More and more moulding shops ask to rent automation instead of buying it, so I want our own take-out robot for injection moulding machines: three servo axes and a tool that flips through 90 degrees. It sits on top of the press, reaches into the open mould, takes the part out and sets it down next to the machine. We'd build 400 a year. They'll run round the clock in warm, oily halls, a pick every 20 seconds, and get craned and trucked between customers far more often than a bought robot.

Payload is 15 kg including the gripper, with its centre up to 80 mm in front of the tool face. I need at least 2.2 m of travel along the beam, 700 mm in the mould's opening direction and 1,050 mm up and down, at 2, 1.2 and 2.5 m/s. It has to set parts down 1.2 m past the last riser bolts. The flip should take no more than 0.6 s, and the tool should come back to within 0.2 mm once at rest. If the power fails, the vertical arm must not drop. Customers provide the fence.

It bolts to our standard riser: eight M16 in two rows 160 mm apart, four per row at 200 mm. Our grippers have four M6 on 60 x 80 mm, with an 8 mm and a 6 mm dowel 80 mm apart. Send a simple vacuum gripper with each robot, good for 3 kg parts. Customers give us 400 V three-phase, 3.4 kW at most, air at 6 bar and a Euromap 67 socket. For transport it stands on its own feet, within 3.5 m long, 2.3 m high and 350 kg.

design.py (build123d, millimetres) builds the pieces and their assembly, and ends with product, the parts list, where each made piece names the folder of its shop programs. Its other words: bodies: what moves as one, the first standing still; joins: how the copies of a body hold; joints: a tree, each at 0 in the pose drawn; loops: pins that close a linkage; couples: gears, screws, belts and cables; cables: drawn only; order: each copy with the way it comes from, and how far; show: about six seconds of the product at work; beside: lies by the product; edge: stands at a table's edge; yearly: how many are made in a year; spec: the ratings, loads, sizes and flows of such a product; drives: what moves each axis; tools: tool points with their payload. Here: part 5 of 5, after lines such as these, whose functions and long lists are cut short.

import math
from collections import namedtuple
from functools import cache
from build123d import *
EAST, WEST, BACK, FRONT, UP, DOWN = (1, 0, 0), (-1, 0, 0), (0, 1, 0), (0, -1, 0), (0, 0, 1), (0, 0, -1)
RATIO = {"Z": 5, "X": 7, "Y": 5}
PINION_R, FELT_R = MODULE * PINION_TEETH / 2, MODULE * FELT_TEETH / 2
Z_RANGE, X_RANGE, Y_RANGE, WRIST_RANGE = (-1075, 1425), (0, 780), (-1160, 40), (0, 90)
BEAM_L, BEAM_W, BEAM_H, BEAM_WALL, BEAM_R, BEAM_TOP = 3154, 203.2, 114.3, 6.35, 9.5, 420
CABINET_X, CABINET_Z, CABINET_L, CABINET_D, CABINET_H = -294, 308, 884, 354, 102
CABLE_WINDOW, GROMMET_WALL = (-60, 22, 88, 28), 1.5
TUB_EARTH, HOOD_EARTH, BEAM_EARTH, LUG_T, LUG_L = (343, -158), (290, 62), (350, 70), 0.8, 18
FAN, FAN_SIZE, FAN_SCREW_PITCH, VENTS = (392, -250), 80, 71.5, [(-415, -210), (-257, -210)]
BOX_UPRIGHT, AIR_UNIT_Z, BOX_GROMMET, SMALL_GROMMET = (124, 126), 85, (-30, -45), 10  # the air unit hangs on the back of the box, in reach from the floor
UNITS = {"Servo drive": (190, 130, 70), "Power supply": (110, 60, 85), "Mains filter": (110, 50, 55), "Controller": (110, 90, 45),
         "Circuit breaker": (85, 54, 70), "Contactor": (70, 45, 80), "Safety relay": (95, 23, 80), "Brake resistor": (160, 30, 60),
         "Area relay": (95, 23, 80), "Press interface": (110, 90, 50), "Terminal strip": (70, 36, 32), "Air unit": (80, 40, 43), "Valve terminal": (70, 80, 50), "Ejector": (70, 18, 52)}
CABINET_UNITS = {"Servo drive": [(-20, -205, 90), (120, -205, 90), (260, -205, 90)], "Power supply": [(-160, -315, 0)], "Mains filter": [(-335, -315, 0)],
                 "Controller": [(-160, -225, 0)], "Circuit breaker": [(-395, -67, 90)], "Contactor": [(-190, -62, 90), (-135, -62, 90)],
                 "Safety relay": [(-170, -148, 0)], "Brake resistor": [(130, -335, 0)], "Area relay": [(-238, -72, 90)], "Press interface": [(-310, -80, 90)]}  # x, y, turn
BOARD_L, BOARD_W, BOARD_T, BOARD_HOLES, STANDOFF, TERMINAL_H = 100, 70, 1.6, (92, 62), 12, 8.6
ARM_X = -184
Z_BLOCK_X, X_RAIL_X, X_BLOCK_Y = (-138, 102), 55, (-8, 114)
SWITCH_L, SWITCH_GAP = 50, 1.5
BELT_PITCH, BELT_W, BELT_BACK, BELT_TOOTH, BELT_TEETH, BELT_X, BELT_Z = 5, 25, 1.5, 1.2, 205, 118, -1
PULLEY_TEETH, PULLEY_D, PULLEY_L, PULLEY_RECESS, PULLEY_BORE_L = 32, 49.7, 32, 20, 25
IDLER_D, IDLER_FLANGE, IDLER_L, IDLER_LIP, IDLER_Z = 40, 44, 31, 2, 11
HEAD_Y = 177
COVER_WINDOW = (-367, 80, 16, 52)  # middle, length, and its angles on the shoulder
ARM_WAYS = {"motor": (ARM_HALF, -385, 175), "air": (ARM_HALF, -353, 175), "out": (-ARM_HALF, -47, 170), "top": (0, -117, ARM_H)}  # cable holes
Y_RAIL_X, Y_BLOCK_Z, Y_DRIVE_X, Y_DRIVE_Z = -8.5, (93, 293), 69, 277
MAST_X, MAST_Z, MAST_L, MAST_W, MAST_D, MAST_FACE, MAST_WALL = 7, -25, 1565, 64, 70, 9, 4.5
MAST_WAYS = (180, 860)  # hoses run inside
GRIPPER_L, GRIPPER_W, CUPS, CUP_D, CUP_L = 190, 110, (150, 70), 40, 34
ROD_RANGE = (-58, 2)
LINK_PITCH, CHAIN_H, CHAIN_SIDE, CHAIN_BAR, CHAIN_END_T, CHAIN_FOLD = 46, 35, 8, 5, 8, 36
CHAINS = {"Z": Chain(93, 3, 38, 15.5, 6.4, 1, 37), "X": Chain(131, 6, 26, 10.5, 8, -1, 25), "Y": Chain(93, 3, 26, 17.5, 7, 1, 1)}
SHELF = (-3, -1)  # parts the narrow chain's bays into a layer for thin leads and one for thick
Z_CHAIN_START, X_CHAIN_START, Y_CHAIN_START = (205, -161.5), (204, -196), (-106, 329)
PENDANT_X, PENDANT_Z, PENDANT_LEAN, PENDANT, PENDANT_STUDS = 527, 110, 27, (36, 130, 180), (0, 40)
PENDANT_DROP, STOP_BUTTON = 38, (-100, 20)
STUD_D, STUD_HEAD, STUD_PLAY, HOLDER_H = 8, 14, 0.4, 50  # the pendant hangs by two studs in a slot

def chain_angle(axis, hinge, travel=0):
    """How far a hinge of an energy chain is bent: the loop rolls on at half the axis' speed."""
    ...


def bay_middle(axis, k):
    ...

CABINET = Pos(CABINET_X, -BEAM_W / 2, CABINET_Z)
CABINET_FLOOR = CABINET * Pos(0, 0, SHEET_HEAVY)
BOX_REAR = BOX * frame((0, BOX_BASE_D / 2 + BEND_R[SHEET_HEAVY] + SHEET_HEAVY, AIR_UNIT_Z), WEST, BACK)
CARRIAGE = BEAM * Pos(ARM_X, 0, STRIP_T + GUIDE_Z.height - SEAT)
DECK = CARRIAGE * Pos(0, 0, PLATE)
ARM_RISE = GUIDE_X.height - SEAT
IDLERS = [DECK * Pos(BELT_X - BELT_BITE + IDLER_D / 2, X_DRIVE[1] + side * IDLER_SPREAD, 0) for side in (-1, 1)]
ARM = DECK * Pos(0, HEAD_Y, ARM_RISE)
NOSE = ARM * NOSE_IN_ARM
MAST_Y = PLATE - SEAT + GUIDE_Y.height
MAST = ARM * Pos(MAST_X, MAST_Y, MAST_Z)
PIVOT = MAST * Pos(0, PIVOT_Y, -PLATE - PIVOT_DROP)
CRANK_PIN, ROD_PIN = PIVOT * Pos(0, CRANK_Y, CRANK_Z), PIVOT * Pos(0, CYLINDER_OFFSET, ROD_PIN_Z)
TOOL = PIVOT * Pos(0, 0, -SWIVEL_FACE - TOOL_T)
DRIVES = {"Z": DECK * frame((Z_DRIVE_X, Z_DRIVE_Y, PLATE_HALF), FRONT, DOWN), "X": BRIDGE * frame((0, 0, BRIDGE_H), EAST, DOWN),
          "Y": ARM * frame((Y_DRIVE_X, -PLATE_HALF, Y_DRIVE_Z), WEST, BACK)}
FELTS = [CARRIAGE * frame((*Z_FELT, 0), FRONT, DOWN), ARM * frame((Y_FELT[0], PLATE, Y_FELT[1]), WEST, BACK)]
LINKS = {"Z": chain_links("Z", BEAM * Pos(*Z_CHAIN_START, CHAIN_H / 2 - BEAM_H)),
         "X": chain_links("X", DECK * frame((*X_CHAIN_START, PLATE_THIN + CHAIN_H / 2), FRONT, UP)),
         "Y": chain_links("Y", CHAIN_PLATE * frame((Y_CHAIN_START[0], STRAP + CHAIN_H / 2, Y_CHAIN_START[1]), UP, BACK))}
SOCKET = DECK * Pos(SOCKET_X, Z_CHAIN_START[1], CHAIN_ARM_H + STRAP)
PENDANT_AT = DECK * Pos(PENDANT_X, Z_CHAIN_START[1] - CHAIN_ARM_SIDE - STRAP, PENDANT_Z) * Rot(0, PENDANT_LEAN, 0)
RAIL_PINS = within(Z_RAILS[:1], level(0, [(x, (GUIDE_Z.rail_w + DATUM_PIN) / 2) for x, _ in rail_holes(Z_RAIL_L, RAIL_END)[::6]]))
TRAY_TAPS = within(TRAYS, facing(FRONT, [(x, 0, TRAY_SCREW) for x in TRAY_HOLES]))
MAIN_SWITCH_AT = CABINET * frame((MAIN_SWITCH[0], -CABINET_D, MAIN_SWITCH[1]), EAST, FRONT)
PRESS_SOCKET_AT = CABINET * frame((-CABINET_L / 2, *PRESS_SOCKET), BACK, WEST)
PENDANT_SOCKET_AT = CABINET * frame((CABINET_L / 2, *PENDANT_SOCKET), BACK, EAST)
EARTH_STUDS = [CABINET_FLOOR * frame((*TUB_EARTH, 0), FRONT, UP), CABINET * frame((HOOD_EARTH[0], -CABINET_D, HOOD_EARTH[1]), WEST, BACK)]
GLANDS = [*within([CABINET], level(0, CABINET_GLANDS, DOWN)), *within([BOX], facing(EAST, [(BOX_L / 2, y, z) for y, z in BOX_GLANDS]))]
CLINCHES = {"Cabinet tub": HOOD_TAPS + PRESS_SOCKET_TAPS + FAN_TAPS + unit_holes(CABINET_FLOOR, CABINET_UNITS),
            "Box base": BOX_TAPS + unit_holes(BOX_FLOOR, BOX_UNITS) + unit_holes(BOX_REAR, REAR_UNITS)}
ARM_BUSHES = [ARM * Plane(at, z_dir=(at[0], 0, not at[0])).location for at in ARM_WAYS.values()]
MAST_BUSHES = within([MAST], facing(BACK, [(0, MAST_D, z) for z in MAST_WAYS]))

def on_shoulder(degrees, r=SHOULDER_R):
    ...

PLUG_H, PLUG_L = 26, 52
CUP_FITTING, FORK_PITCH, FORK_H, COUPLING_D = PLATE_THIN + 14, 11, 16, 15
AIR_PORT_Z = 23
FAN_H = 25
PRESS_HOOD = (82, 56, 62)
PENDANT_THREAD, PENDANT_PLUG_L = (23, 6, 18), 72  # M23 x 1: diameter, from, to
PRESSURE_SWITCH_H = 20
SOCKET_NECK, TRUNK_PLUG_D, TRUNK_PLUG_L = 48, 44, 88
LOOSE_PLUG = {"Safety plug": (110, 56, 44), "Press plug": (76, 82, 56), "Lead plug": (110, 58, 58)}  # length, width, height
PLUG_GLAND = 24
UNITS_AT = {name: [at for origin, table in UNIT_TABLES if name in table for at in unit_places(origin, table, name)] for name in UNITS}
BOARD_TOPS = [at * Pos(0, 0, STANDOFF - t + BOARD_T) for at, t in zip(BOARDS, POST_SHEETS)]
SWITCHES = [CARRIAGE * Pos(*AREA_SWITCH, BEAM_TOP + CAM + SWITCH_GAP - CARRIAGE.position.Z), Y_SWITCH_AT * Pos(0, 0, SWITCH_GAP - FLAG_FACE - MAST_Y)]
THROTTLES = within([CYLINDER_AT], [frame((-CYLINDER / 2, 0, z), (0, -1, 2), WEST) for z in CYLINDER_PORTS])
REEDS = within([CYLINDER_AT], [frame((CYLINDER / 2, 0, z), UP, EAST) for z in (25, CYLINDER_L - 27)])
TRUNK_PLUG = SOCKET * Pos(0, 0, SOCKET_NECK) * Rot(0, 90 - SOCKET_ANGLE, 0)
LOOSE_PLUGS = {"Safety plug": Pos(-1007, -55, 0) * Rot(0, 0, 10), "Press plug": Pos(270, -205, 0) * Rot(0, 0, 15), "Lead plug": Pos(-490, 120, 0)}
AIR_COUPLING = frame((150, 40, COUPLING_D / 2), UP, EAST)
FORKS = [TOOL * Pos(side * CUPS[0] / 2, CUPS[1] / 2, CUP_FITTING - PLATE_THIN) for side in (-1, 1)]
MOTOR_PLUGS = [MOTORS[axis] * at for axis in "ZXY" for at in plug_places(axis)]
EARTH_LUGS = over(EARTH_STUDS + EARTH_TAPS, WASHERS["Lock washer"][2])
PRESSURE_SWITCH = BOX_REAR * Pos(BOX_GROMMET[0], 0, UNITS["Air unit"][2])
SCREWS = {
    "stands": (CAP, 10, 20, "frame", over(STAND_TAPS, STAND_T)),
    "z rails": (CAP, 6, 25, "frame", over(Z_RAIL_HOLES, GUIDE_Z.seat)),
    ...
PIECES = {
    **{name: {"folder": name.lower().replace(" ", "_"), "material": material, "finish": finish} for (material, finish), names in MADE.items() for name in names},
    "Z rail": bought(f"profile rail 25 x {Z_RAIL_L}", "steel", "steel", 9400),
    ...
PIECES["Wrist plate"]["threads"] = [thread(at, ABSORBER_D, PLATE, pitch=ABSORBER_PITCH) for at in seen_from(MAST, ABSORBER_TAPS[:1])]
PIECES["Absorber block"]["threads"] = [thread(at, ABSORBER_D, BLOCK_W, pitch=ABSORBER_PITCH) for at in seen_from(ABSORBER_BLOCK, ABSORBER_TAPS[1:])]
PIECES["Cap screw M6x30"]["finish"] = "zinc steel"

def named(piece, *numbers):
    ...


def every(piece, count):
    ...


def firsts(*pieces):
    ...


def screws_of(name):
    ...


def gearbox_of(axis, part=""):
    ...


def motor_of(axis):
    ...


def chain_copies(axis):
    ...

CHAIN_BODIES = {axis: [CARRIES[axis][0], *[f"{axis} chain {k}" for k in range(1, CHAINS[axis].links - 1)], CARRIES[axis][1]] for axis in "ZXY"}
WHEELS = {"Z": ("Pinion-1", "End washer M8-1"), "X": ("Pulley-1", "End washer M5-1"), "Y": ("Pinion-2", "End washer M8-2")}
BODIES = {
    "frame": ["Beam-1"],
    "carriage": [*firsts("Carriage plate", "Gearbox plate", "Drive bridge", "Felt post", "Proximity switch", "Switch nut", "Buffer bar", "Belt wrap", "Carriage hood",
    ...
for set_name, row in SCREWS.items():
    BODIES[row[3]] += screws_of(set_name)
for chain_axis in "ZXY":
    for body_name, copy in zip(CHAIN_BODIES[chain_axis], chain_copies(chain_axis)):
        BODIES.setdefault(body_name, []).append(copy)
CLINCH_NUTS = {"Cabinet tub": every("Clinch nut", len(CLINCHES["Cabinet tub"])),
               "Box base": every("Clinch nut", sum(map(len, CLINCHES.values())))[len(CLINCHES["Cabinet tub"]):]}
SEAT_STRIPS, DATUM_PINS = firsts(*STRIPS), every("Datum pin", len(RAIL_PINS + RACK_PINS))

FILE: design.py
JOINS = [
    *[[copy, "Beam-1", "weld"] for copy in every("Beam end", 2) + every("Stand pad", 2) + ["Mounting pad-1"] + SEAT_STRIPS],
    *[[copy, "Master seat-1" if k < len(RAIL_PINS) else "Rack seat-1", "press"] for k, copy in enumerate(DATUM_PINS)],
    *[[copy, "Cabinet tub-1", "weld"] for copy in every("Cabinet corner", 2)],
    *[[f"Stand leg-{2 * k - 1 + side}", f"{piece}-{k}", "weld"] for k in (1, 2) for side, foot in enumerate(("Long foot", "Short foot")) for piece in ("Stand top", foot)],
    *[[f"Eye plate-{k}", f"Stop base-{k}", "weld"] for k in (1, 2)],
    ["Rating plate-1", "Beam-1", "glue"], *[[copy, "Box base-1", "glue"] for copy in every("Rubber foot", 4)],
    *[[f"Standoff-{k}", "Cabinet tub-1" if k < 5 else "Valve plate-1", "press"] for k in range(1, 9)],
    *[[f"Idler outer ring-{k}", f"Idler-{(k + 1) // 2}", "press"] for k in range(1, 5)],
    *[[f"Wrist outer ring-{k}", f"Wrist cheek-{k}", "press"] for k in (1, 2)],
    *[[f"Wrist dowel-{k}", f"Wrist cheek-{(k + 1) // 2}" if k < 5 else "Absorber block-1", "press"] for k in range(1, 6)],
    *[[copy, "Swivel-1", "press"] for copy in every("Striker", 2)],
    *[[f"Head dowel-{k}", "Arm profile-1", "press"] for k in (1, 2)], *[[copy, "Tool plate-1", "press"] for copy in firsts("Centring dowel", "Tool dowel")],
    ["Crank pin-1", "Swivel-1", "press"], ["Rod pin-1", "Clevis-1", "press"],
    *[[copy, f"{sheet}-1", "press"] for sheet, copies in CLINCH_NUTS.items() for copy in copies],
    *[[f"Cable bush-{k}", "Arm profile-1" if k < 5 else "Mast profile-1", "press"] for k in range(1, 7)],
    *[[f"Hose fork-{k}", f"Suction cup-{2 * k}", "press"] for k in (1, 2)],  # pushed in, and held by the fitting's collet
]


def z_of(place):
    return [round(value, 6) for value in Plane(place).z_dir]


def hinge(name, on, place, **more):
    return {"name": name, "type": "hinge", "on": on, "moves": more.pop("moves", name), "at": list(place.position), "axis": z_of(place), **more}


def slide(name, on, moves, place, axis, limits):
    return {"name": name, "type": "slide", "on": on, "moves": moves, "at": list(place.position), "axis": list(axis), "range": list(limits)}


def chain_pins(axis):
    closing = CHAINS[axis].closing
    return [*range(1, closing), *range(CHAINS[axis].links - 1, closing, -1)]


def chain_hinge(axis, k):
    way = 1 if k < CHAINS[axis].closing else -1
    on, moves = CHAIN_BODIES[axis][k - 1:k + 1][::way]
    return hinge(f"{axis} pin {k}", on, LINKS[axis][k] * Rot(90 * way, 0, 0), moves=moves, range=[-chain_angle(axis, k), CHAIN_FOLD - chain_angle(axis, k)], limp=True)


ACROSS = Rot(0, 90, 0)
DRIVE_ON = {"Z": "carriage", "X": "carriage", "Y": "arm"}
JOINTS = [
    slide("Z", "frame", "carriage", CARRIAGE, EAST, Z_RANGE),
    slide("X", "carriage", "arm", DECK * Pos(0, sum(X_BLOCK_Y) / 2, ARM_RISE), BACK, X_RANGE),
    slide("Y", "arm", "mast", ARM * Pos(Y_RAIL_X, MAST_Y, sum(Y_BLOCK_Z) / 2), UP, Y_RANGE),
    hinge("wrist", "mast", PIVOT * ACROSS, moves="swivel", range=list(WRIST_RANGE)),
    {**slide("pendant", "carriage", "pendant", PENDANT_AT, z_of(PENDANT_AT), (0, HOLDER_H + 20)), "loose": True},
    slide("rod", "mast", "rod", ROD_PIN, UP, ROD_RANGE),
    hinge("link", "rod", ROD_PIN * ACROSS),
    *[hinge(f"{axis} {part}", DRIVE_ON[axis], DRIVES[axis]) for axis in "ZXY" for part in ("wheel", "rotor")],
    *[hinge(f"{axis} felt", DRIVE_ON[axis], at) for axis, at in zip("ZY", FELTS)],
    *[hinge(f"idler {k}", "carriage", at) for k, at in enumerate(IDLERS, 1)],
    *[chain_hinge(axis, k) for axis in "ZXY" for k in chain_pins(axis)],
]
LOOPS = [{"between": ["link", "swivel"], "at": list(CRANK_PIN.position), "axis": list(EAST)},
         *[{"between": CHAIN_BODIES[axis][k - 1:k + 1], "at": list(LINKS[axis][k].position), "axis": z_of(LINKS[axis][k] * Rot(90, 0, 0))}
           for axis in "ZXY" for k in [CHAINS[axis].closing]]]
COUPLES = [
    *[{"follows": f"{axis} wheel", "drive": axis, "ratio": math.degrees(1 / PINION_R), "between": [WHEELS[axis][0], f"{axis} rack-1"]} for axis in "ZY"],
    *[{"follows": f"{axis} felt", "drive": axis, "ratio": math.degrees(1 / FELT_R), "between": [f"Felt wheel-{k}", f"{axis} rack-1"]} for k, axis in enumerate("ZY", 1)],
    *[{"follows": f"idler {k}", "drive": "X", "ratio": -math.degrees(2 / IDLER_D), "between": [f"Idler-{k}", "Belt-1"], "friction": True} for k in (1, 2)],
    {"follows": "X wheel", "drive": "idler 1", "ratio": math.pi * IDLER_D / (PULLEY_TEETH * BELT_PITCH), "between": ["Pulley-1", "Idler-1"], "belt": "Belt wrap-1", "crossed": True},
    *[{"follows": f"{axis} rotor", "drive": f"{axis} wheel", "ratio": RATIO[axis], "between": [gearbox_of(axis, " input"), gearbox_of(axis, " output")], "unit": True} for axis in "ZXY"],
]


# ---------------------------------------------------------------- order of assembly
def put(copies, way=None, travel=150, **more):
    step = {"put": [copies] if isinstance(copies, str) else list(copies), **more}
    return {**step, "from": list(way), "travel": travel} if way else step


def group(name, steps, way, travel):
    return [{"group": name, "steps": steps}, put(f"@{name}", way, travel)]


def fit(copies, places, travel, sense=1):
    """One step for the copies that come from the same way: along their places' z, or against it."""
    ways = {}
    for copy, place in zip(copies, places):
        ways.setdefault(tuple(sense * value + 0.0 for value in z_of(place)), []).append(copy)
    return [put(same, way, travel) for way, same in ways.items()]


def drive_in(*sets):
    return [step for name in sets for step in fit(screws_of(name), SCREWS[name][4], SCREWS[name][2] + 25)]


def clinch(sheet):
    return fit(CLINCH_NUTS[sheet], CLINCHES[sheet], 10, -1)


def stand(k):
    legs = named("Stand leg", 2 * k - 1, 2 * k)
    return group(f"stand {k}", [put(f"Stand top-{k}"), put(legs, DOWN), put([f"Long foot-{k}", f"Short foot-{k}"], DOWN)], DOWN, 100)


def geared_drive(axis, plate):
    shaft, back = z_of(DRIVES[axis]), z_of(DRIVES[axis] * Rot(180, 0, 0))
    parts = [put([gearbox_of(axis, part) for part in ("", " input", " output")]), put(plate, shaft), *drive_in(f"{axis} gearbox"),
             put(WHEELS[axis][0], shaft), put(WHEELS[axis][1], shaft), *drive_in(f"{axis} wheel")]
    washers = {"Z": (1, 2, 3, 4), "Y": (5, 6, 7, 8)}.get(axis)
    return [*group(f"{axis} drive", parts, back, 120), *([put(named("Slot washer", *washers), back, 20)] if washers else []), *drive_in(f"{axis} plate"),
            put([*motor_of(axis), f"{axis} rotor-1"], back, 80), *drive_in(f"{axis} motor")]


def bearing(place, k, way):
    return put([f"{place} inner ring-{k}", f"{place} outer ring-{k}"], way, 40)


def idler(k):
    return group(f"idler {k}", [put(f"Idler-{k}"), bearing("Idler", 2 * k - 1, DOWN), put(f"Idler sleeve-{k}", UP), bearing("Idler", 2 * k, UP), put(f"Idler axle-{k}", DOWN)], UP, 100)


def earth_stud(k):
    return [*drive_in(f"earth {k}"), *[put(f"{piece}-{k}", z_of(EARTH_STUDS[k - 1]), 30) for piece in ("Lock washer", "Earth lug", "Earth nut")]]


def earth_screw(k):
    return [*[put(f"{piece}-{k}", z_of(EARTH_LUGS[k - 1]), 30) for piece in ("Lock washer", "Earth lug")], *drive_in(f"earth {k}")]


def laid_chain(axis):
    # A chain comes snapped together and is laid in as a whole
    return [put(copy, in_place="opened") for copy in chain_copies(axis)] + drive_in(f"{axis} chain start", f"{axis} chain end")


ORDER = [
    put("Beam-1"), put("Beam end-1", WEST), put("Beam end-2", EAST), put(["Mounting pad-1", *every("Stand pad", 2)], DOWN), put(SEAT_STRIPS, UP),
    *stand(1), *stand(2), *drive_in("stands"), put(DATUM_PINS, UP, 20), put(every("Shipping bolt", 2), BACK, 100),
    put([*every("Z rail", 2), "Z rack-1"], UP), *drive_in("z rails", "z rack"), put("Cam strip-1", UP), *drive_in("cam", "spare"), put("Rating plate-1", FRONT),
    put(every("Z block", 4), WEST, 1800),
    *group("cabinet", [put("Cabinet tub-1"), put(every("Cabinet corner", 2), FRONT, 30), *clinch("Cabinet tub"), put(every("Standoff", 4), DOWN), put(every("Gland", 2), DOWN),
                       put(every("Gland nut", 2), UP), put("Press socket-1", WEST), *drive_in("press socket"), put("Grommet-1", EAST, 30), *earth_stud(1),
                       put("Pendant socket-1", EAST, 40), put("Gland nut-5", WEST, 30), put("Main switch-1", BACK, 40), put("Main switch knob-1", FRONT, 40)], FRONT, 200),
    *drive_in("cabinet", "corners"), *earth_screw(3),
    put([*[copy for name, places in CABINET_UNITS.items() for copy in every(name, len(places))], "Fan-1", "IO board-1"], UP), *drive_in("cabinet units", "fan", "cabinet board"),
    put(every("Chain tray", 2), FRONT), put(every("Tray washer", len(TRAY_TAPS)), FRONT, 20), *drive_in("trays"),
    *group("carriage", [put("Carriage plate-1"), put(every("X block", 4), UP), *drive_in("x blocks"),
                        put("Felt wheel-1", DOWN), put("Felt post-1", DOWN),
                        put("Buffer bar-1", UP), *drive_in("buffer bar"), put("Buffer-1", FRONT, 30), put("Buffer-2", BACK, 30)], UP, 150), *drive_in("z blocks"),
    *geared_drive("Z", "Gearbox plate-1"), put("Proximity switch-1", UP), put("Switch nut-1", UP),
    *[step for k, way in ((1, EAST), (2, WEST)) for step in group(f"stop {k}", [put(f"Stop base-{k}"), put(f"Eye plate-{k}", UP), put(f"Ring buffer-{k}", way, 30)], UP, 100)],
    *drive_in("stops"),
    *group("arm", [put("Arm profile-1"), put(every("X rail", 2), DOWN), *drive_in("x rails"), put(every("Head dowel", 2), BACK), put(every("T-nut", 2), FRONT, 200),
                   *group("head", [put("Head plate-1"), put(every("Y block", 2), BACK), *drive_in("y blocks"), put("Proximity switch-2", FRONT), put("Switch nut-2", BACK)], BACK, 80),
                   *drive_in("head"), put("Spacer-3", BACK), *drive_in("y stop"), *fit(every("Cable bush", 4), ARM_BUSHES, 20), put("Belt anchor-1", EAST), *drive_in("anchor"),
                   *earth_screw(5), put("Left cover-1", WEST), *group("cover", [put("Right cover-1"), put("Window trim-1", z_of(Rot(0, 90 - sum(COVER_WINDOW[2:]) / 2, 0)), 20)], EAST, 150),
                   *drive_in("left cover", "right cover")], BACK, 1200),
    put("X stop block-1", DOWN, 40), *group("nose", [put("Nose plate-1"), put("Nose cap-1", z_of(NOSE)), *drive_in("nose cap")], FRONT, 300), *drive_in("x stop", "nose"),
    *idler(1), *idler(2), put(every("Idler washer", 2), UP), *drive_in("idlers"), *geared_drive("X", "Drive bridge-1"),
    put(every("Belt clamp", 2), EAST, 30), *drive_in("belt end"), put("Lock nut-1", EAST, 30), *drive_in("belt tension"),
    put(firsts("Belt", "Belt wrap"), in_place="threaded"), put(every("Clamp plate", 2), EAST, 30), *drive_in("clamps"),
    *group("mast", [put("Mast profile-1"), put("Y rail-1", FRONT), put("Y rack-1", FRONT), *drive_in("y rail", "y rack"), put("Mast cap-1", UP), *drive_in("mast cap"),
                    put("Buffer-3", DOWN, 30), *fit(named("Cable bush", 5, 6), MAST_BUSHES, 20)], UP, 450),
    put("Felt wheel-2", EAST), put("Felt post-2", BACK), *geared_drive("Y", "Gearbox plate-2"),
    put("Switch flag-1", BACK), *drive_in("flag"),
    *group("wrist", [put("Wrist plate-1"), put(["Cylinder-1", "Piston rod-1", *every("Reed switch", 2)], UP), *drive_in("cylinder"), put(every("Throttle", 2), WEST),
                     *group("absorber 1", [put("Shock absorber-1"), put("Absorber nut-1", UP, 40)], DOWN, 40), put("Buffer-4", UP),
                     put("Clevis stud-1", DOWN), put("Clevis-1", DOWN), put("Wrist link-1", DOWN), put("Rod pin-1", WEST)], DOWN, 150),
    *drive_in("mast foot"),
    *group("absorber 2", [put("Absorber block-1"), put("Wrist dowel-5", UP, 30), put("Shock absorber-2", BACK), put("Absorber nut-2", FRONT, 60)], DOWN, 100), *drive_in("absorber block"),
    *group("swivel", [put("Swivel-1"), put(every("Striker", 2), UP, 30)], DOWN, 150), put("Crank pin-1", WEST),
    *[step for k, way in ((1, EAST), (2, WEST))
      for step in group(f"cheek {k}", [put(f"Wrist cheek-{k}"), bearing("Wrist", k, way), put(named("Wrist dowel", 2 * k - 1, 2 * k), UP, 30)], DOWN, 170)], *drive_in("cheeks"),
    put("Wrist shaft-1", WEST), put("End washer M8-3", EAST, 30), *drive_in("wrist shaft"),
    *group("tool", [put("Tool plate-1"), put(firsts("Centring dowel", "Tool dowel"), DOWN)], DOWN, 40), *drive_in("tool plate"),
    *group("gripper", [put("Gripper plate-1"), put(every("Suction cup", 4), DOWN), put(every("Hose fork", 2), UP, 30)], DOWN, 40), *drive_in("gripper"),
    put("Y chain plate-1", UP), *drive_in("chain plate"),
    *group("valves", [put("Valve plate-1"), put(named("Standoff", 5, 6, 7, 8), BACK), put(["Valve terminal-1", *every("Ejector", 2), "IO board-2"], FRONT),
                      *drive_in("valve units", "valve board"), put("Valve cover-1", FRONT), *drive_in("valve cover"), put("Valve angle-1", BACK), *drive_in("valve plate")], WEST, 200),
    *drive_in("angle"),
    put("Terminal strip-2", UP), *drive_in("hood units"), *earth_screw(4), put("X chain tray-1", UP), *drive_in("x tray"),
    put(every("Spacer", 2), EAST), put("X chain bracket-1", EAST), *drive_in("x bracket"), put("Z chain arm-1", UP), *drive_in("chain arm"),
    *laid_chain("Z"), *laid_chain("X"), *laid_chain("Y"),
    put(firsts("Trunk socket", "Trunk plug"), UP), *drive_in("socket"), put(firsts("Pendant", "Stop collar", "Stop button"), z_of(PENDANT_AT)), put("Pendant plug-1", EAST, 40),
    put("Carriage hood-1", UP, 250), *drive_in("carriage hood"),
    *group("hood", [put("Cabinet hood-1"), *earth_stud(2)], FRONT, 400), *drive_in("cabinet hood"),
    *group("box", [put("Box base-1"), *clinch("Box base"), put(every("Rubber foot", 4), DOWN), put(named("Gland", 3, 4), EAST), put(named("Gland nut", 3, 4), WEST, 30), put("Terminal strip-1", UP),
                   put("Small grommet-1", BACK, 20), put(firsts("Air unit", "Pressure switch"), BACK, 40), *drive_in("box units"), put("Box cover-1", UP), *drive_in("box cover")], FRONT, 400),
    put(firsts(*LOOSE_PLUGS, "Air coupling"), UP, 70),
]

# ---------------------------------------------------------------- cables and hoses
# Rails:   mains 3 x 400 V 10 A: lead plug, main switch, breaker, filter, two contactors in series, three drives; the power supply hangs before the contactors.
#          24 V 10 A from the power supply, buffered for 1 s, in four fused ways: controller, drives and brake; both relays, press interface and pendant; fan;
#          the cabinet's I/O board, whose 1 A fuse also guards the trunk lead, the valve cover's board, the valves and the switches.
#          Air 6 bar: coupling, air unit on the grey box, three chains, valve terminal; from there to both ends of the cylinder, and to two ejectors, each with two cups.
# Earth:   the mains lead's core ends on a stud of its own in the cabinet's floor. Wires of 4 mm2 go on to the hood, to the beam, and through the chains to carriage and arm;
#          all lugs and the trays' screws bear on serrated washers.
# Motors:  Z 1 kW, X 0.5 kW, Y 1.6 kW, 9 A at most, each on its own drive (13 A peak) by a screened lead of 4 x 1.5 mm2 and an encoder lead.
#          The Y lead has two more cores for the brake, which the Y drive's brake output lifts; the drives' DC links share the brake resistor.
# Stop:    category 1. The pendant's stop button, the press's two stop channels, the fence's door switches (by the grey box) and the brake resistor's thermal switch
#          lie in the safety relay's loop. Its instant contacts make the drives brake with peak force (SS1), stop the press, and cut the wrist valve's supply.
#          From full speed with 15 kg, Z stands after 0.37 s and 460 mm, X after 0.21 s and 160 mm, Y after 0.23 s and 350 mm.
#          After 0.6 s its delayed contacts drop the brake, the drives' torque and both contactors. If the mains fails, the drives brake likewise on the motors' own power;
#          a drive that faults shorts its motor. The wrist valve falls to its closed centre and the wrist stays where it is; the vacuum stays on.
#          The robot works inside a fence; so racks, belt and chains have no guards.
# Pendant: its own lead of 7 m, with stop, enabling, 24 V and data cores, plugs into the cabinet and goes on to the safety relay and the controller.
# Press:   Euromap 67. The press interface reads mould open, closed and midway, ejector back and forward, both cores, reject, automatic and the press's guards;
#          it gives enable mould closure and full opening, enable ejector back and forward, enable cores, and robot in use, on potential-free contacts.
#          Mould area free comes from the area relay, without software: it is closed only while the carriage is off the cam strip or the arm is up.
# Inputs:  area switch and arm-up switch by the terminal strip and the trunk lead on the area relay and the cabinet's I/O board; the pressure switch by the grey box on that board;
#          the wrist's reed switches and the vacuum switches on the valve cover's I/O board.
# Outputs: the wrist valve's two coils, which a core of the trunk lead feeds from the safety relay, and two vacuum valves, from the valve cover's board.
#          Both boards talk to the controller by RS-485.
GREY_LEAD, BLACK_LEAD, BLUE_HOSE, EARTH_WIRE = "#8d949b rubber", "black rubber", "#2f7fd0 plastic", "green plastic"


def lead(d, finish, *stops):
    """Stops are points, or (point, direction); a body's name holds for those after it."""
    rows = []
    for stop in stops:
        if isinstance(stop, str):
            body = stop
        else:
            rows.append((body, *(map(Vector, stop) if len(stop) == 2 else (Vector(stop), None))))
    chords = [(b[1] - a[1]).normalized() for a, b in zip(rows, rows[1:])]
    ways = [row[2] or before + after for row, before, after in zip(rows, chords[:1] + chords, chords + chords[-1:])]
    return {"d": d, "finish": finish, "through": [[row[0], [round(v, 2) for v in row[1]], [round(v, 4) for v in way.normalized()]] for row, way in zip(rows, ways)]}


def heading(place, point=(0, 0, 0), way=EAST):
    """A point and a direction, both given in a piece's own frame."""
    at = (place * Pos(point)).position
    return at, (place * Pos(Vector(point) + Vector(way))).position - at


THIN, THICK = (SHELF[0] + CHAIN_BAR - CHAIN_H / 2) / 2, (SHELF[1] + CHAIN_H / 2 - CHAIN_BAR) / 2
# a line's diameter, and for each chain its bay, its place across the bay and its layer
LINES = {"Z motor": (9, dict(Z=(0, 5.5, THICK))), "Z encoder": (7, dict(Z=(0, 5.5, THIN))), "trunk": (9, dict(Z=(0, -5.5, THICK))),
         "X motor": (9, dict(Z=(1, -5.5, THICK))), "X encoder": (7, dict(Z=(1, -5.5, THIN))),
         "Y motor": (12, dict(Z=(2, 0, THICK), X=(0, 0, 0))), "Y encoder": (7, dict(Z=(2, 0, THIN), X=(1, 0, 0))),
         "air": (8, dict(Z=(1, 5.5, THICK), X=(2, 0, 0), Y=(1, 0, THICK))), "bus": (6, dict(X=(3, 0, 0), Y=(2, 0, THIN))),
         "earth": (5, dict(Z=(1, 5.5, THIN), X=(4, 0, 0))), "switch": (4, dict(X=(5, 0, 0)))}


def lane_place(axis, line):
    bay, across, layer = LINES[line][1][axis]
    return bay_middle(axis, bay) + across, layer


def lane(axis, line, to_end=True):
    """Through a chain; without `to_end` the line leaves by the open side of the last link."""
    across, layer = lane_place(axis, line)
    on_plate = max(layer, CHAIN_END_T - CHAIN_H / 2 + LINES[line][0] / 2)
    stops = [CHAIN_BODIES[axis][0], heading(LINKS[axis][0], (0, across, on_plate)), heading(LINKS[axis][0], (LINK_PITCH - 8, across, on_plate))]
    for body, place in list(zip(CHAIN_BODIES[axis], LINKS[axis]))[1:-1]:
        stops += [body, heading(place, (LINK_PITCH / 2, across, layer))]
    return [*stops, CHAIN_BODIES[axis][-1]] + [heading(LINKS[axis][-1], (x, across, on_plate)) for x in (8, LINK_PITCH)] * to_end


def terminal(name, k=0, end=1, across=0):
    length, _, height = UNITS[name]
    return (UNITS_AT[name][k] * Pos(end * (length / 2 - 5), across, 0.75 * height)).position


def board_terminal(k, x, y):
    return (BOARD_TOPS[k] * Pos(x, y, TERMINAL_H)).position


def jumper(a, b, d=3):
    """A wire in the cabinet, up from one terminal and down on the next."""
    top, run = CABINET_Z + CABINET_H - 7, Vector(b.X - a.X, b.Y - a.Y).normalized()
    arch = [(Vector(at.X, at.Y, top) + run * (5 * d * side), run) for at, side in ((a, 1), (b, -1))]
    return lead(d, BLACK_LEAD, "frame", (a, UP), *arch, (b, DOWN))


def at_window(line, before=0):
    """Where a line leaves the cabinet."""
    across, layer = lane_place("Z", line)
    return (CABINET * Pos(CABINET_L / 2 - before, Z_CHAIN_START[1] + BEAM_W / 2 + across, CABLE_WINDOW[1] + layer)).position, EAST


def from_drive(line):
    """From the rear of a drive along the cabinet to the window."""
    k, (_, y, z) = "YXZ".index(line[0]), at_window(line)[0]
    x, rear, _ = (UNITS_AT["Servo drive"][k] * Pos(UNITS["Servo drive"][0] / 2, 25 if "motor" in line else 40, 0)).position
    return ["frame", ((x, rear, z), BACK), ((x + y - rear, y, z), EAST), at_window(line)]


def at_plug(k):
    return heading(MOTOR_PLUGS[k], (PLUG_L, 0, PLUG_H), WEST)


def coil(x, y, r, turns, start, d, sense=1, floor=0):
    stops = []
    for k in range(6 * turns + 1):
        angle, reach = math.radians(start + sense * 60 * k), r * (1 - 0.06 * k / 6 + 0.06 * math.sin(1.3 * k))
        stops.append(((x + reach * math.cos(angle), y + 0.85 * reach * math.sin(angle), floor + d * (0.5 + 0.11 * k)), (-sense * math.sin(angle), 0.85 * sense * math.cos(angle), 0)))
    return stops


def to_window(line, y):
    """From the end of the X chain through the cover's window."""
    x, z = on_shoulder(sum(COVER_WINDOW[2:]) / 2)
    return [*lane("X", line), ((ARM_X + 116, y, 722), (-1, 0, -0.6)), ((ARM * Pos(x, y - HEAD_Y, z)).position, (-1, 0, -0.8))]


def through_wall(way, across, heads):
    return (ARM * Pos(ARM_WAYS[way]) * Pos(across)).position, heads


def to_y_motor(line, window_y, side, *loop):
    x = ARM_X + side
    return [*to_window(line, window_y), through_wall("motor", (-3, side, 0), (-1, 0, -0.15)), ((x, -150, 676), BACK), ((x, 5, 680), BACK), through_wall("top", (side, 0, -3), UP), *loop]


def to_valves(line, window_y, side):
    across = lane_place("Y", line)[0]
    return [*to_window(line, window_y), through_wall("air", (-3, side, 0), (-1, 0, -0.15)), ((ARM_X + 10 + side, -145, 662), BACK), ((ARM_X + 10 + side, -100, 660), BACK),
            ((ARM_X + 5, 90, 668 + side), BACK), through_wall("out", (3, 0, side), WEST), ((ARM_X + Y_CHAIN_START[0] + across, 124, 740), UP), *lane("Y", line)]


def down_the_mast(start, slot, spot):
    """From under the valve cover through the mast to the wrist."""
    (x, y, z), (dx, dz) = (MAST * Pos(0, MAST_D, 0)).position, spot
    low, high = z + MAST_WAYS[0], z + MAST_WAYS[1]
    return ["mast", (start, DOWN), ((-341, slot[0], slot[1]), EAST), ((x - 60, y + 45, high + 35 + dz), (1, 0, -0.6)), ((x + dx, y - 2, high + dz), FRONT),
            ((x + dx, y - 30 - dz, high - 35), DOWN), ((x + dx, y - 30 + dz, low + 35), DOWN), ((x + dx, y - 2, low + dz), BACK)]


def fork_port(k, side, way):
    return heading(FORKS[k], (0, side * FORK_PITCH / 2, FORK_H), way)


def port(name, k, across, way):
    """A hose socket in the face of a unit under the valve cover."""
    return heading(UNITS_AT[name][k], (*across, UNITS[name][2]), way)


def gland_way(k, sense):
    """Through a gland: inward for sense 1, outward for -1."""
    return [heading(GLANDS[k], (0, 0, z), (0, 0, -sense)) for z in (30, -12)[::sense]]


def loose_end(name, way=WEST):
    length, _, height = LOOSE_PLUG[name]
    return heading(LOOSE_PLUGS[name], (length / 2 + PLUG_GLAND, 0, height / 2), way)


def air_port(side, way):
    return heading(BOX_REAR, (side * UNITS["Air unit"][0] / 2, 0, AIR_PORT_Z), way)


def lug_end(k, way):
    return heading(EARTH_LUGS[k], (LUG_L, 0, 2.5), way)


SWITCH_REAR = (MAIN_SWITCH_AT * Pos(0, 8, -58)).position

PRESS_PINS, PENDANT_PINS = [heading(PRESS_SOCKET_AT, (x, 12, -12), DOWN) for x in (24, 8, -8)], [heading(PENDANT_SOCKET_AT, (0, y, -11), DOWN) for y in (-4, 4)]
CABLES = [
    lead(12, GREY_LEAD, "frame", loose_end("Lead plug", EAST), ((-290, 120, 6), EAST), (-120, 70, 6), ((-60, -200, 6), (0.4, -1, 0)), (30, -330, 40), (86, -300, 160), *gland_way(1, 1),
         ((84, -330, 372), FRONT), (SWITCH_REAR, (0, -1, -0.3))),
    lead(14, GREY_LEAD, "frame", (terminal("Terminal strip", 0, -1), UP), *gland_way(2, -1), (-130, -215, 80), (-60, -290, 30), ((-123, -360, 7), WEST), ((-215, -300, 7), (-1, 0.3, 0)),
         (-330, -290, 21), ((-488, -321, 7), WEST), (-720, -265, 7), *coil(-940, -30, 215, 5, -90, 14, -1)[:-3], ((-850, 30, 42), (0, -1, -0.15)), loose_end("Safety plug")),
    lead(14, GREY_LEAD, "frame", (terminal("Terminal strip", 0, 1), (0.4, 0.2, 1)), ((-375, -146, 64), (1, -0.6, -0.1)), *gland_way(3, -1), (-120, -210, 25), ((-10, -330, 7), (0.5, -1, 0)),
         (20, -470, 7), (100, -525, 7), ((170, -420, 7), BACK),
         (130, -280, 60), *gland_way(0, 1), ((20, -222, 396), WEST), ((-340, -225, 400), WEST), (terminal("Safety relay", 0, 1, 6), (-1, -0.2, -0.7))),
    lead(14, GREY_LEAD, "frame", heading(PRESS_SOCKET_AT, (0, 0, PRESS_HOOD[2]), UP), (-855, -370, 280), (-770, -250, 90), ((-600, -275, 21), EAST), ((-380, -262, 7), EAST), (-176, -255, 45), (20, -190, 120),
         (150, -120, 60), ((300, -20, 7), (1, 0.6, 0)), *coil(480, -100, 150, 5, 110, 12, -1)[:-3], ((440, -175, 54), WEST), loose_end("Press plug")),
    lead(9, GREY_LEAD, "frame", heading(PENDANT_SOCKET_AT, (0, 0, PENDANT_PLUG_L), UP), ((275, -275, 300), DOWN), ((262, -190, 130), (0, 1, -1)), ((340, -30, 72), (1, 0.8, 0)),
         *coil(490, -95, 128, 7, 100, 9, -1, 52)[:-3], ((330, -250, 90), (-1, -0.2, 0.1)), ((272, -290, 170), UP), ((314, -300, 310), (0.4, 0, 1)), ((282, -285, 440), (-0.2, 0, 1)),
         "pendant", heading(PENDANT_AT, (0, -PENDANT[1] / 2, -PENDANT_DROP - PENDANT[2] / 2), UP)),
    # drives to motors
    *[lead(LINES[line][0], BLACK_LEAD, *from_drive(line), *lane("Z", line, False), ((x0, -182, z0), (-1, 0, -0.5)), ((70, y, 462), WEST), ((-60, y, 462), WEST),
           ((x + 75, y + 18, 462), (-1, 0.2, 0)), ((x, -105, 520), (0, 0.5, 1)), at_plug(k))
      for line, k, x0, z0, y, x in (("Z motor", 0, 150, 484, -172, -312), ("Z encoder", 1, 140, 496, -184, -346))],
    *[lead(LINES[line][0], BLACK_LEAD, *from_drive(line), *lane("Z", line, False), ((x0, y0, z0), (-1, 0, -0.25)), ((x, -122, 490), BACK), ((x, y - 70, 495), BACK), at_plug(k))
      for line, k, x0, y0, z0, x, y in (("X motor", 2, 148, -167, 492, 103, 125), ("X encoder", 3, 138, -168, 502, 92, 100))],
    lead(12, BLACK_LEAD, *from_drive("Y motor"), *lane("Z", "Y motor"), ((28, -135, 505), WEST),
         *to_y_motor("Y motor", -217, -5, ((-180, 72, 812), (0.4, 0.1, 1)), ((-143, 50, 850), (0.55, -1, 0.15)), at_plug(4))),
    lead(7, BLACK_LEAD, *from_drive("Y encoder"), *lane("Z", "Y encoder"), ((45, -135, 517), WEST),
         *to_y_motor("Y encoder", -203, 6, ((-167, 76, 818), (0.5, 0.2, 1)), ((-124, 60, 852), (0.8, -1, 0.1)), at_plug(5))),
    # trunk and switches
    lead(9, GREY_LEAD, "frame", (board_terminal(0, 7, 28), UP), ((-570, -255, 400), (1, 0.7, 0)), ((-380, -196, 402), EAST), ((-40, -196, 375), (1, 0, -0.2)), at_window("trunk", 40), at_window("trunk"),
         *lane("Z", "trunk", False), ((150, -196, 482), (-1, -0.2, -0.6)), ((118, -235, 470), FRONT), ((160, -270, 495), (1, 0, 0.7)), (225, -240, 590), ((240, -195, 655), (-0.3, 1, 0.1)),
         heading(TRUNK_PLUG, (0, 0, TRUNK_PLUG_L), DOWN)),
    lead(6, GREY_LEAD, "carriage", heading(SOCKET, (-18, 0, 24), WEST), (72, -140, 545), ((58, -100, 519), (0, 1, -0.3)), (terminal("Terminal strip", 1, 1, 8), (0, 1, -0.5))),
    lead(6, GREY_LEAD, "carriage", (terminal("Terminal strip", 1, 1, -14), (-0.3, -1, 0.1)), ((40, -130, 495), (-0.3, -1, 0)), ((30, -165, 495), FRONT), *to_valves("bus", -173, 4.5),
         ((-335, 332, 1472), WEST), ((-358, 326, 1500), UP), ((-358, 322, 1640), UP), (board_terminal(1, 42, -10), (0, 0.6, 1))),
    lead(4, GREY_LEAD, "carriage", (terminal("Terminal strip", 1, 1, -4), (0.1, -1, 0.5)), ((62, -104, 501), (0.1, -1, -0.3)), ((69, -150, 494), FRONT), *to_window("switch", -158),
         (-112, -110, 640), ((-110, 90, 546), BACK), heading(SWITCHES[1], (0, 0, SWITCH_L + 6), DOWN)),
    lead(4, GREY_LEAD, "carriage", heading(SWITCHES[0], (0, 0, SWITCH_L + 6), UP), (-18, -57, 528), (terminal("Terminal strip", 1, -1), DOWN)),
    lead(4, GREY_LEAD, "frame", heading(PRESSURE_SWITCH, (0, -12, PRESSURE_SWITCH_H / 2), FRONT), heading(BOX_REAR, (*BOX_GROMMET, 8), DOWN), heading(BOX_REAR, (*BOX_GROMMET, -10), DOWN),
         ((-410, -100, 52), (-0.5, -1, 0)), (terminal("Terminal strip", 0, 1, -10), (-0.3, -0.5, -1))),
    # air and vacuum
    lead(8, BLUE_HOSE, "frame", heading(AIR_COUPLING, way=DOWN), (20, 30, 20), ((-250, -5, 90), WEST), air_port(-1, EAST)),
    lead(8, BLUE_HOSE, "frame", air_port(1, EAST), ((-500, 28, 90), BACK), ((-440, 62, 80), EAST), (-150, 32, 78), (120, -150, 100), ((293, -312, 208), (0.7, -0.2, 1)), ((372, -290, 370), (0, 0.4, 1)),
         ((290, -238, 418), WEST), ((172, -176, 392), (-0.3, 0.6, -1)), *lane("Z", "air"), ((52, -156, 505), WEST), *to_valves("air", -184, -4), ((-335, 321, 1462), WEST), ((-385, 326, 1510), UP)),
    *[lead(6, BLUE_HOSE, *down_the_mast((x, 322, 1510), (y, 1445), spot), ((-212, 330, 672 + 6 * k), (-1, -0.2, 0)), *way, heading(THROTTLES[k], (22, 0, 11), WEST))
      for k, x, y, spot, way in ((0, -400, 318, (-6, 3), [((-240, 300, 630), DOWN), ((-226, 315, 545), (0, 0.3, -1))]), (1, -412, 326, (0, 7), [((-236, 320, 652), DOWN)]))],
    *[lead(6, BLUE_HOSE, "mast", port("Valve terminal", 0, (x, y), UP), ((port("Ejector", k, (x, 0), UP)[0].X, 270, z), UP), port("Ejector", k, (x, 0), DOWN))
      for k, x, y, z in ((0, 4, 22, 1596), (1, -6, 32, 1615))],
    *[lead(6, BLUE_HOSE, "mast", port("Ejector", k, (x, 0), UP), ((port("Ejector", k, (x, 0), UP)[0].X, 272, z), DOWN),
           *down_the_mast((port("Ejector", k, (x, 0), UP)[0].X, 284, 1510), (y, 1437), spot)[1:], ((-177 + side * 45, 362, 632), (side, 0.2, -0.7)), ((-177 + side * 80, 352, 480), DOWN),
           "swivel", fork_port(k, 1, DOWN))
      for k, side, x, y, z, spot in ((0, -1, 16, 318, 1597, (-3, -5)), (1, 1, -18, 326, 1625, (4, -5)))],
    *[lead(6, BLUE_HOSE, "swivel", fork_port(k, -1, UP), heading(FORKS[k], (0, -CUPS[1] / 2, 42), FRONT), heading(FORKS[k], (0, -CUPS[1], 0), DOWN)) for k in (0, 1)],
    lead(4, GREY_LEAD, "mast", (board_terminal(1, -42, -10), (0, -0.6, -1)), ((-446, 322, 1640), DOWN), *down_the_mast((-446, 322, 1500), (334, 1441), (7, 2))[1:], ((-142, 335, 625), (0.3, 0.2, -1)),
         heading(REEDS[1], (12, 0, 2.5), WEST)),
    lead(3, GREY_LEAD, "mast", heading(REEDS[1], (-12, 0, 2.5), WEST), heading(REEDS[0], (12, 0, 2.5), WEST)),
    lead(3, BLACK_LEAD, "mast", (board_terminal(1, 0, -28), FRONT), ((terminal("Valve terminal").X, 285, 1672), DOWN), (terminal("Valve terminal"), (0, 1, -0.5))),
    lead(3, BLACK_LEAD, "mast", (board_terminal(1, 42, -10), (0, -0.6, -1)), ((-360, 305, 1640), DOWN), (terminal("Valve terminal", 0, 1, -20), (-0.5, 1, -0.8))),  # the wrist valve's supply
    *[lead(3, BLACK_LEAD, "mast", (board_terminal(1, -42, y), FRONT), ((-438, depth, 1685), DOWN), (terminal("Ejector", k, -1), (0.2, 1, -0.6))) for k, y, depth in ((0, -2, 284), (1, -17, 294))],
    # in the cabinet
    lead(5, BLACK_LEAD, "frame", (SWITCH_REAR + Vector(-14, 0, 0), BACK), ((30, -360, 400), WEST), ((-640, -215, 403), WEST), (terminal("Circuit breaker", 0, -1), DOWN)),
    *[jumper(terminal(*a), terminal(*b)) for a, b in (
        # mains
        (("Circuit breaker", 0, 1), ("Mains filter", 0, -1)), (("Mains filter", 0, 1, 10), ("Contactor", 0, 1)), (("Mains filter", 0, 1, -10), ("Power supply", 0, -1)),
        (("Contactor", 0, -1), ("Contactor", 1, 1)), (("Contactor", 1, -1), ("Servo drive", 0, 1)), (("Servo drive", 0, 1, -30), ("Servo drive", 1, 1)),
        (("Servo drive", 1, 1, -30), ("Servo drive", 2, 1)), (("Servo drive", 2, -1, 30), ("Brake resistor", 0, 1)),
        # 24 V and bus
        (("Power supply", 0, 1), ("Controller", 0, 1, -20)), (("Power supply", 0, -1, 15), ("Safety relay", 0, -1)), (("Power supply", 0, -1, 24), ("Area relay", 0, -1)),
        (("Power supply", 0, -1, 8), ("Press interface", 0, -1, -30)), (("Controller", 0, -1, 40), ("Press interface", 0, -1, -15)),
        (("Controller", 0, 1, 20), ("Servo drive", 0, -1)), (("Servo drive", 0, -1, -30), ("Servo drive", 1, -1)), (("Servo drive", 1, -1, -30), ("Servo drive", 2, -1)),
        # the safety relay's instant contacts, its delayed ones, and its loop
        (("Safety relay", 0, 1, -9), ("Servo drive", 0, -1, 45)), (("Safety relay", 0, -1, -3), ("Controller", 0, 1)),
        (("Safety relay", 0, -1, 3), ("Servo drive", 0, -1, 30)), (("Safety relay", 0, -1, 7), ("Contactor", 0, -1, 12)), (("Safety relay", 0, 1), ("Contactor", 1, -1, 12)),
        (("Brake resistor", 0, -1), ("Safety relay", 0, 1, -3)), (("Area relay", 0, 1), ("Press interface", 0, 1)))],
    jumper(terminal("Controller", 0, -1, 30), board_terminal(0, 42, -6)), jumper(terminal("Power supply", 0, -1, -22), board_terminal(0, 42, -15)),
    # the trunk lead's switch cores and its core for the wrist valve; the box lead's core from the pressure switch
    jumper(board_terminal(0, 7, 28), board_terminal(0, -42, -10)), jumper(board_terminal(0, 7, 28), terminal("Area relay", 0, -1, 6)),
    jumper(terminal("Safety relay", 0, -1, -9), board_terminal(0, 7, 28)), jumper(terminal("Safety relay", 0, 1, 6), board_terminal(0, -42, -2)),
    jumper(terminal("Power supply", 0, 1, -20), (CABINET_FLOOR * Pos(*FAN, FAN_H)).position),
    *[lead(d, BLACK_LEAD, "frame", pins, ((-675, pins[0].Y + 30, 396), (0.5, 1, 0)), ((end.X - 14, end.Y - 26, 402), (0.5, 1, 0)), (end, DOWN))
      for d, pins, end in zip((8, 3, 3), PRESS_PINS, (terminal("Press interface", 0, -1, 20), terminal("Area relay", 0, -1, -6), terminal("Safety relay", 0, -1, -7)))],
    *[lead(4, BLACK_LEAD, "frame", pins, ((60, y, 396), WEST), ((end.X + 30, y, 400), WEST), (end, DOWN))
      for pins, y, end in zip(PENDANT_PINS, (-256, -300), (terminal("Safety relay", 0, 1, -6), terminal("Controller", 0, 1, 32)))],
    # earth; the hood's wire is long enough to set the hood aside
    lead(4, EARTH_WIRE, "frame", (SWITCH_REAR + Vector(14, 0, 0), BACK), ((70, -355, 385), (-1, 1, 0)), ((49, -315, 335), (0, 1, -1)), lug_end(0, WEST)),
    lead(5, EARTH_WIRE, "frame", lug_end(1, EAST), ((-70, -425, 392), WEST), ((-330, -420, 394), WEST), ((-360, -395, 394), BACK), ((-330, -372, 394), EAST), ((10, -372, 394), EAST),
         ((42, -325, 345), (0.1, 1, -1)), lug_end(0, WEST)),
    lead(5, EARTH_WIRE, "frame", lug_end(0, EAST), ((44, -300, 340), UP), ((44, -265, 362), BACK), ((15, -150, 376), (-0.4, 1, 0)), ((12, -122, 378), (0.5, 1, 0)), lug_end(2, WEST)),
    # in the chains the earth wire has a black jacket
    lead(5, BLACK_LEAD, "frame", lug_end(0, EAST), ((52, -302, 338), UP), ((52, -268, 360), BACK), ((50, -190, 362), BACK), ((80, -156, 345), (1, 0, -0.6)), at_window("earth", 20),
         at_window("earth"), *lane("Z", "earth"), ((85, -150, 526), (-1, 0.5, 0.2)), ((45, -110, 512), (-1, 0.2, -0.8)), lug_end(3, WEST)),
    lead(5, BLACK_LEAD, "carriage", lug_end(3, EAST), ((25, -110, 486), (1, -0.2, 0.1)), ((49, -135, 488), FRONT), *to_window("earth", -165), ((-110, -195, 600), (0, -0.2, -1)), lug_end(4, WEST)),
]


STRIDE = 2 * LINK_PITCH  # an axis moves so far while its chain's loop rolls on by one link


def take_out(*moves):
    """Moves are (seconds, where the axes go in strides, wrist angle)."""
    now, wrist, steps = dict(Z=0, X=0, Y=0), 0, []
    for seconds, goal, angle in moves:
        count = max(abs(goal[axis] - now[axis]) for axis in goal)
        for k in range(count):
            move = {"wrist": wrist + (angle - wrist) * (k + 1) / count} if angle != wrist else {}
            for axis in [axis for axis in goal if goal[axis] != now[axis]]:
                before = now[axis] * STRIDE
                now[axis] += 1 if goal[axis] > now[axis] else -1
                move[axis] = now[axis] * STRIDE
                for link in chain_pins(axis):
                    angles = [chain_angle(axis, link, travel) for travel in (before, move[axis])]
                    if min(angles) < 180 / CHAINS[axis].bend - 0.01:
                        move[f"{axis} pin {link}"] = angles[1] - chain_angle(axis, link)
            steps.append({"move": move, "seconds": round(seconds / count, 3), "steady": True})
        wrist = angle
    return steps


SHOW = take_out((1, dict(Z=-9, X=6), 90), (0.8, dict(Y=-8), 90), (0.3, dict(X=7), 90), (0.3, dict(X=6), 90), (0.7, dict(Y=0), 90),
                (1.5, dict(Z=9), 0), (0.6, dict(Y=-5), 0), (0.5, dict(Y=0), 0), (1, dict(Z=0, X=0), 0))

product = {
    "name": "Three-axis servo take-out robot",
    "yearly": 400,
    "pieces": PIECES,
    "bodies": BODIES,
    "joins": JOINS,
    "joints": JOINTS,
    "loops": LOOPS,
    "couples": COUPLES,
    "drives": [
        {"joint": "Z", "by": firsts("Z motor", "Z rotor"), "rated": 380, "peak": 790, "speed": 2500},
        {"joint": "X", "by": firsts("X motor", "X rotor"), "rated": 310, "peak": 650, "speed": 1500},
        {"joint": "Y", "by": firsts("Y motor", "Y rotor"), "rated": 505, "peak": 1100, "speed": 3000, "brake": True},
        # At 6 bar, less a tenth for friction, the wrist gives 37 N m where it is weakest, 67 at mid-swing and 51 at 90 degrees
        {"joint": "wrist", "by": firsts("Cylinder", "Piston rod"), "rated": 37, "peak": 65, "speed": 180},
    ],
    # The payload includes its gripper. Centred up to 80 before the tool face, it stays on the wrist's stop while Y lifts with its peak force; the four cups drawn are for parts to 3 kg
    "tools": [{"on": "Tool plate-1", "at": list(TOOL.position), "payload_kg": 15}],
    "order": ORDER,
    "cables": CABLES,
    "show": SHOW,
    "edge": [0, 1, 700],
    "beside": firsts("Box base", *LOOSE_PLUGS, "Air coupling"),
    "spec": {"grams": 280000,
             "size": [3160, None, 2060], "volts": 400, "watts": 3400,
             "loads": [{"on": "Tool plate-1", "newtons": 150, "way": list(DOWN), "at": list(TOOL.position)}]},
}
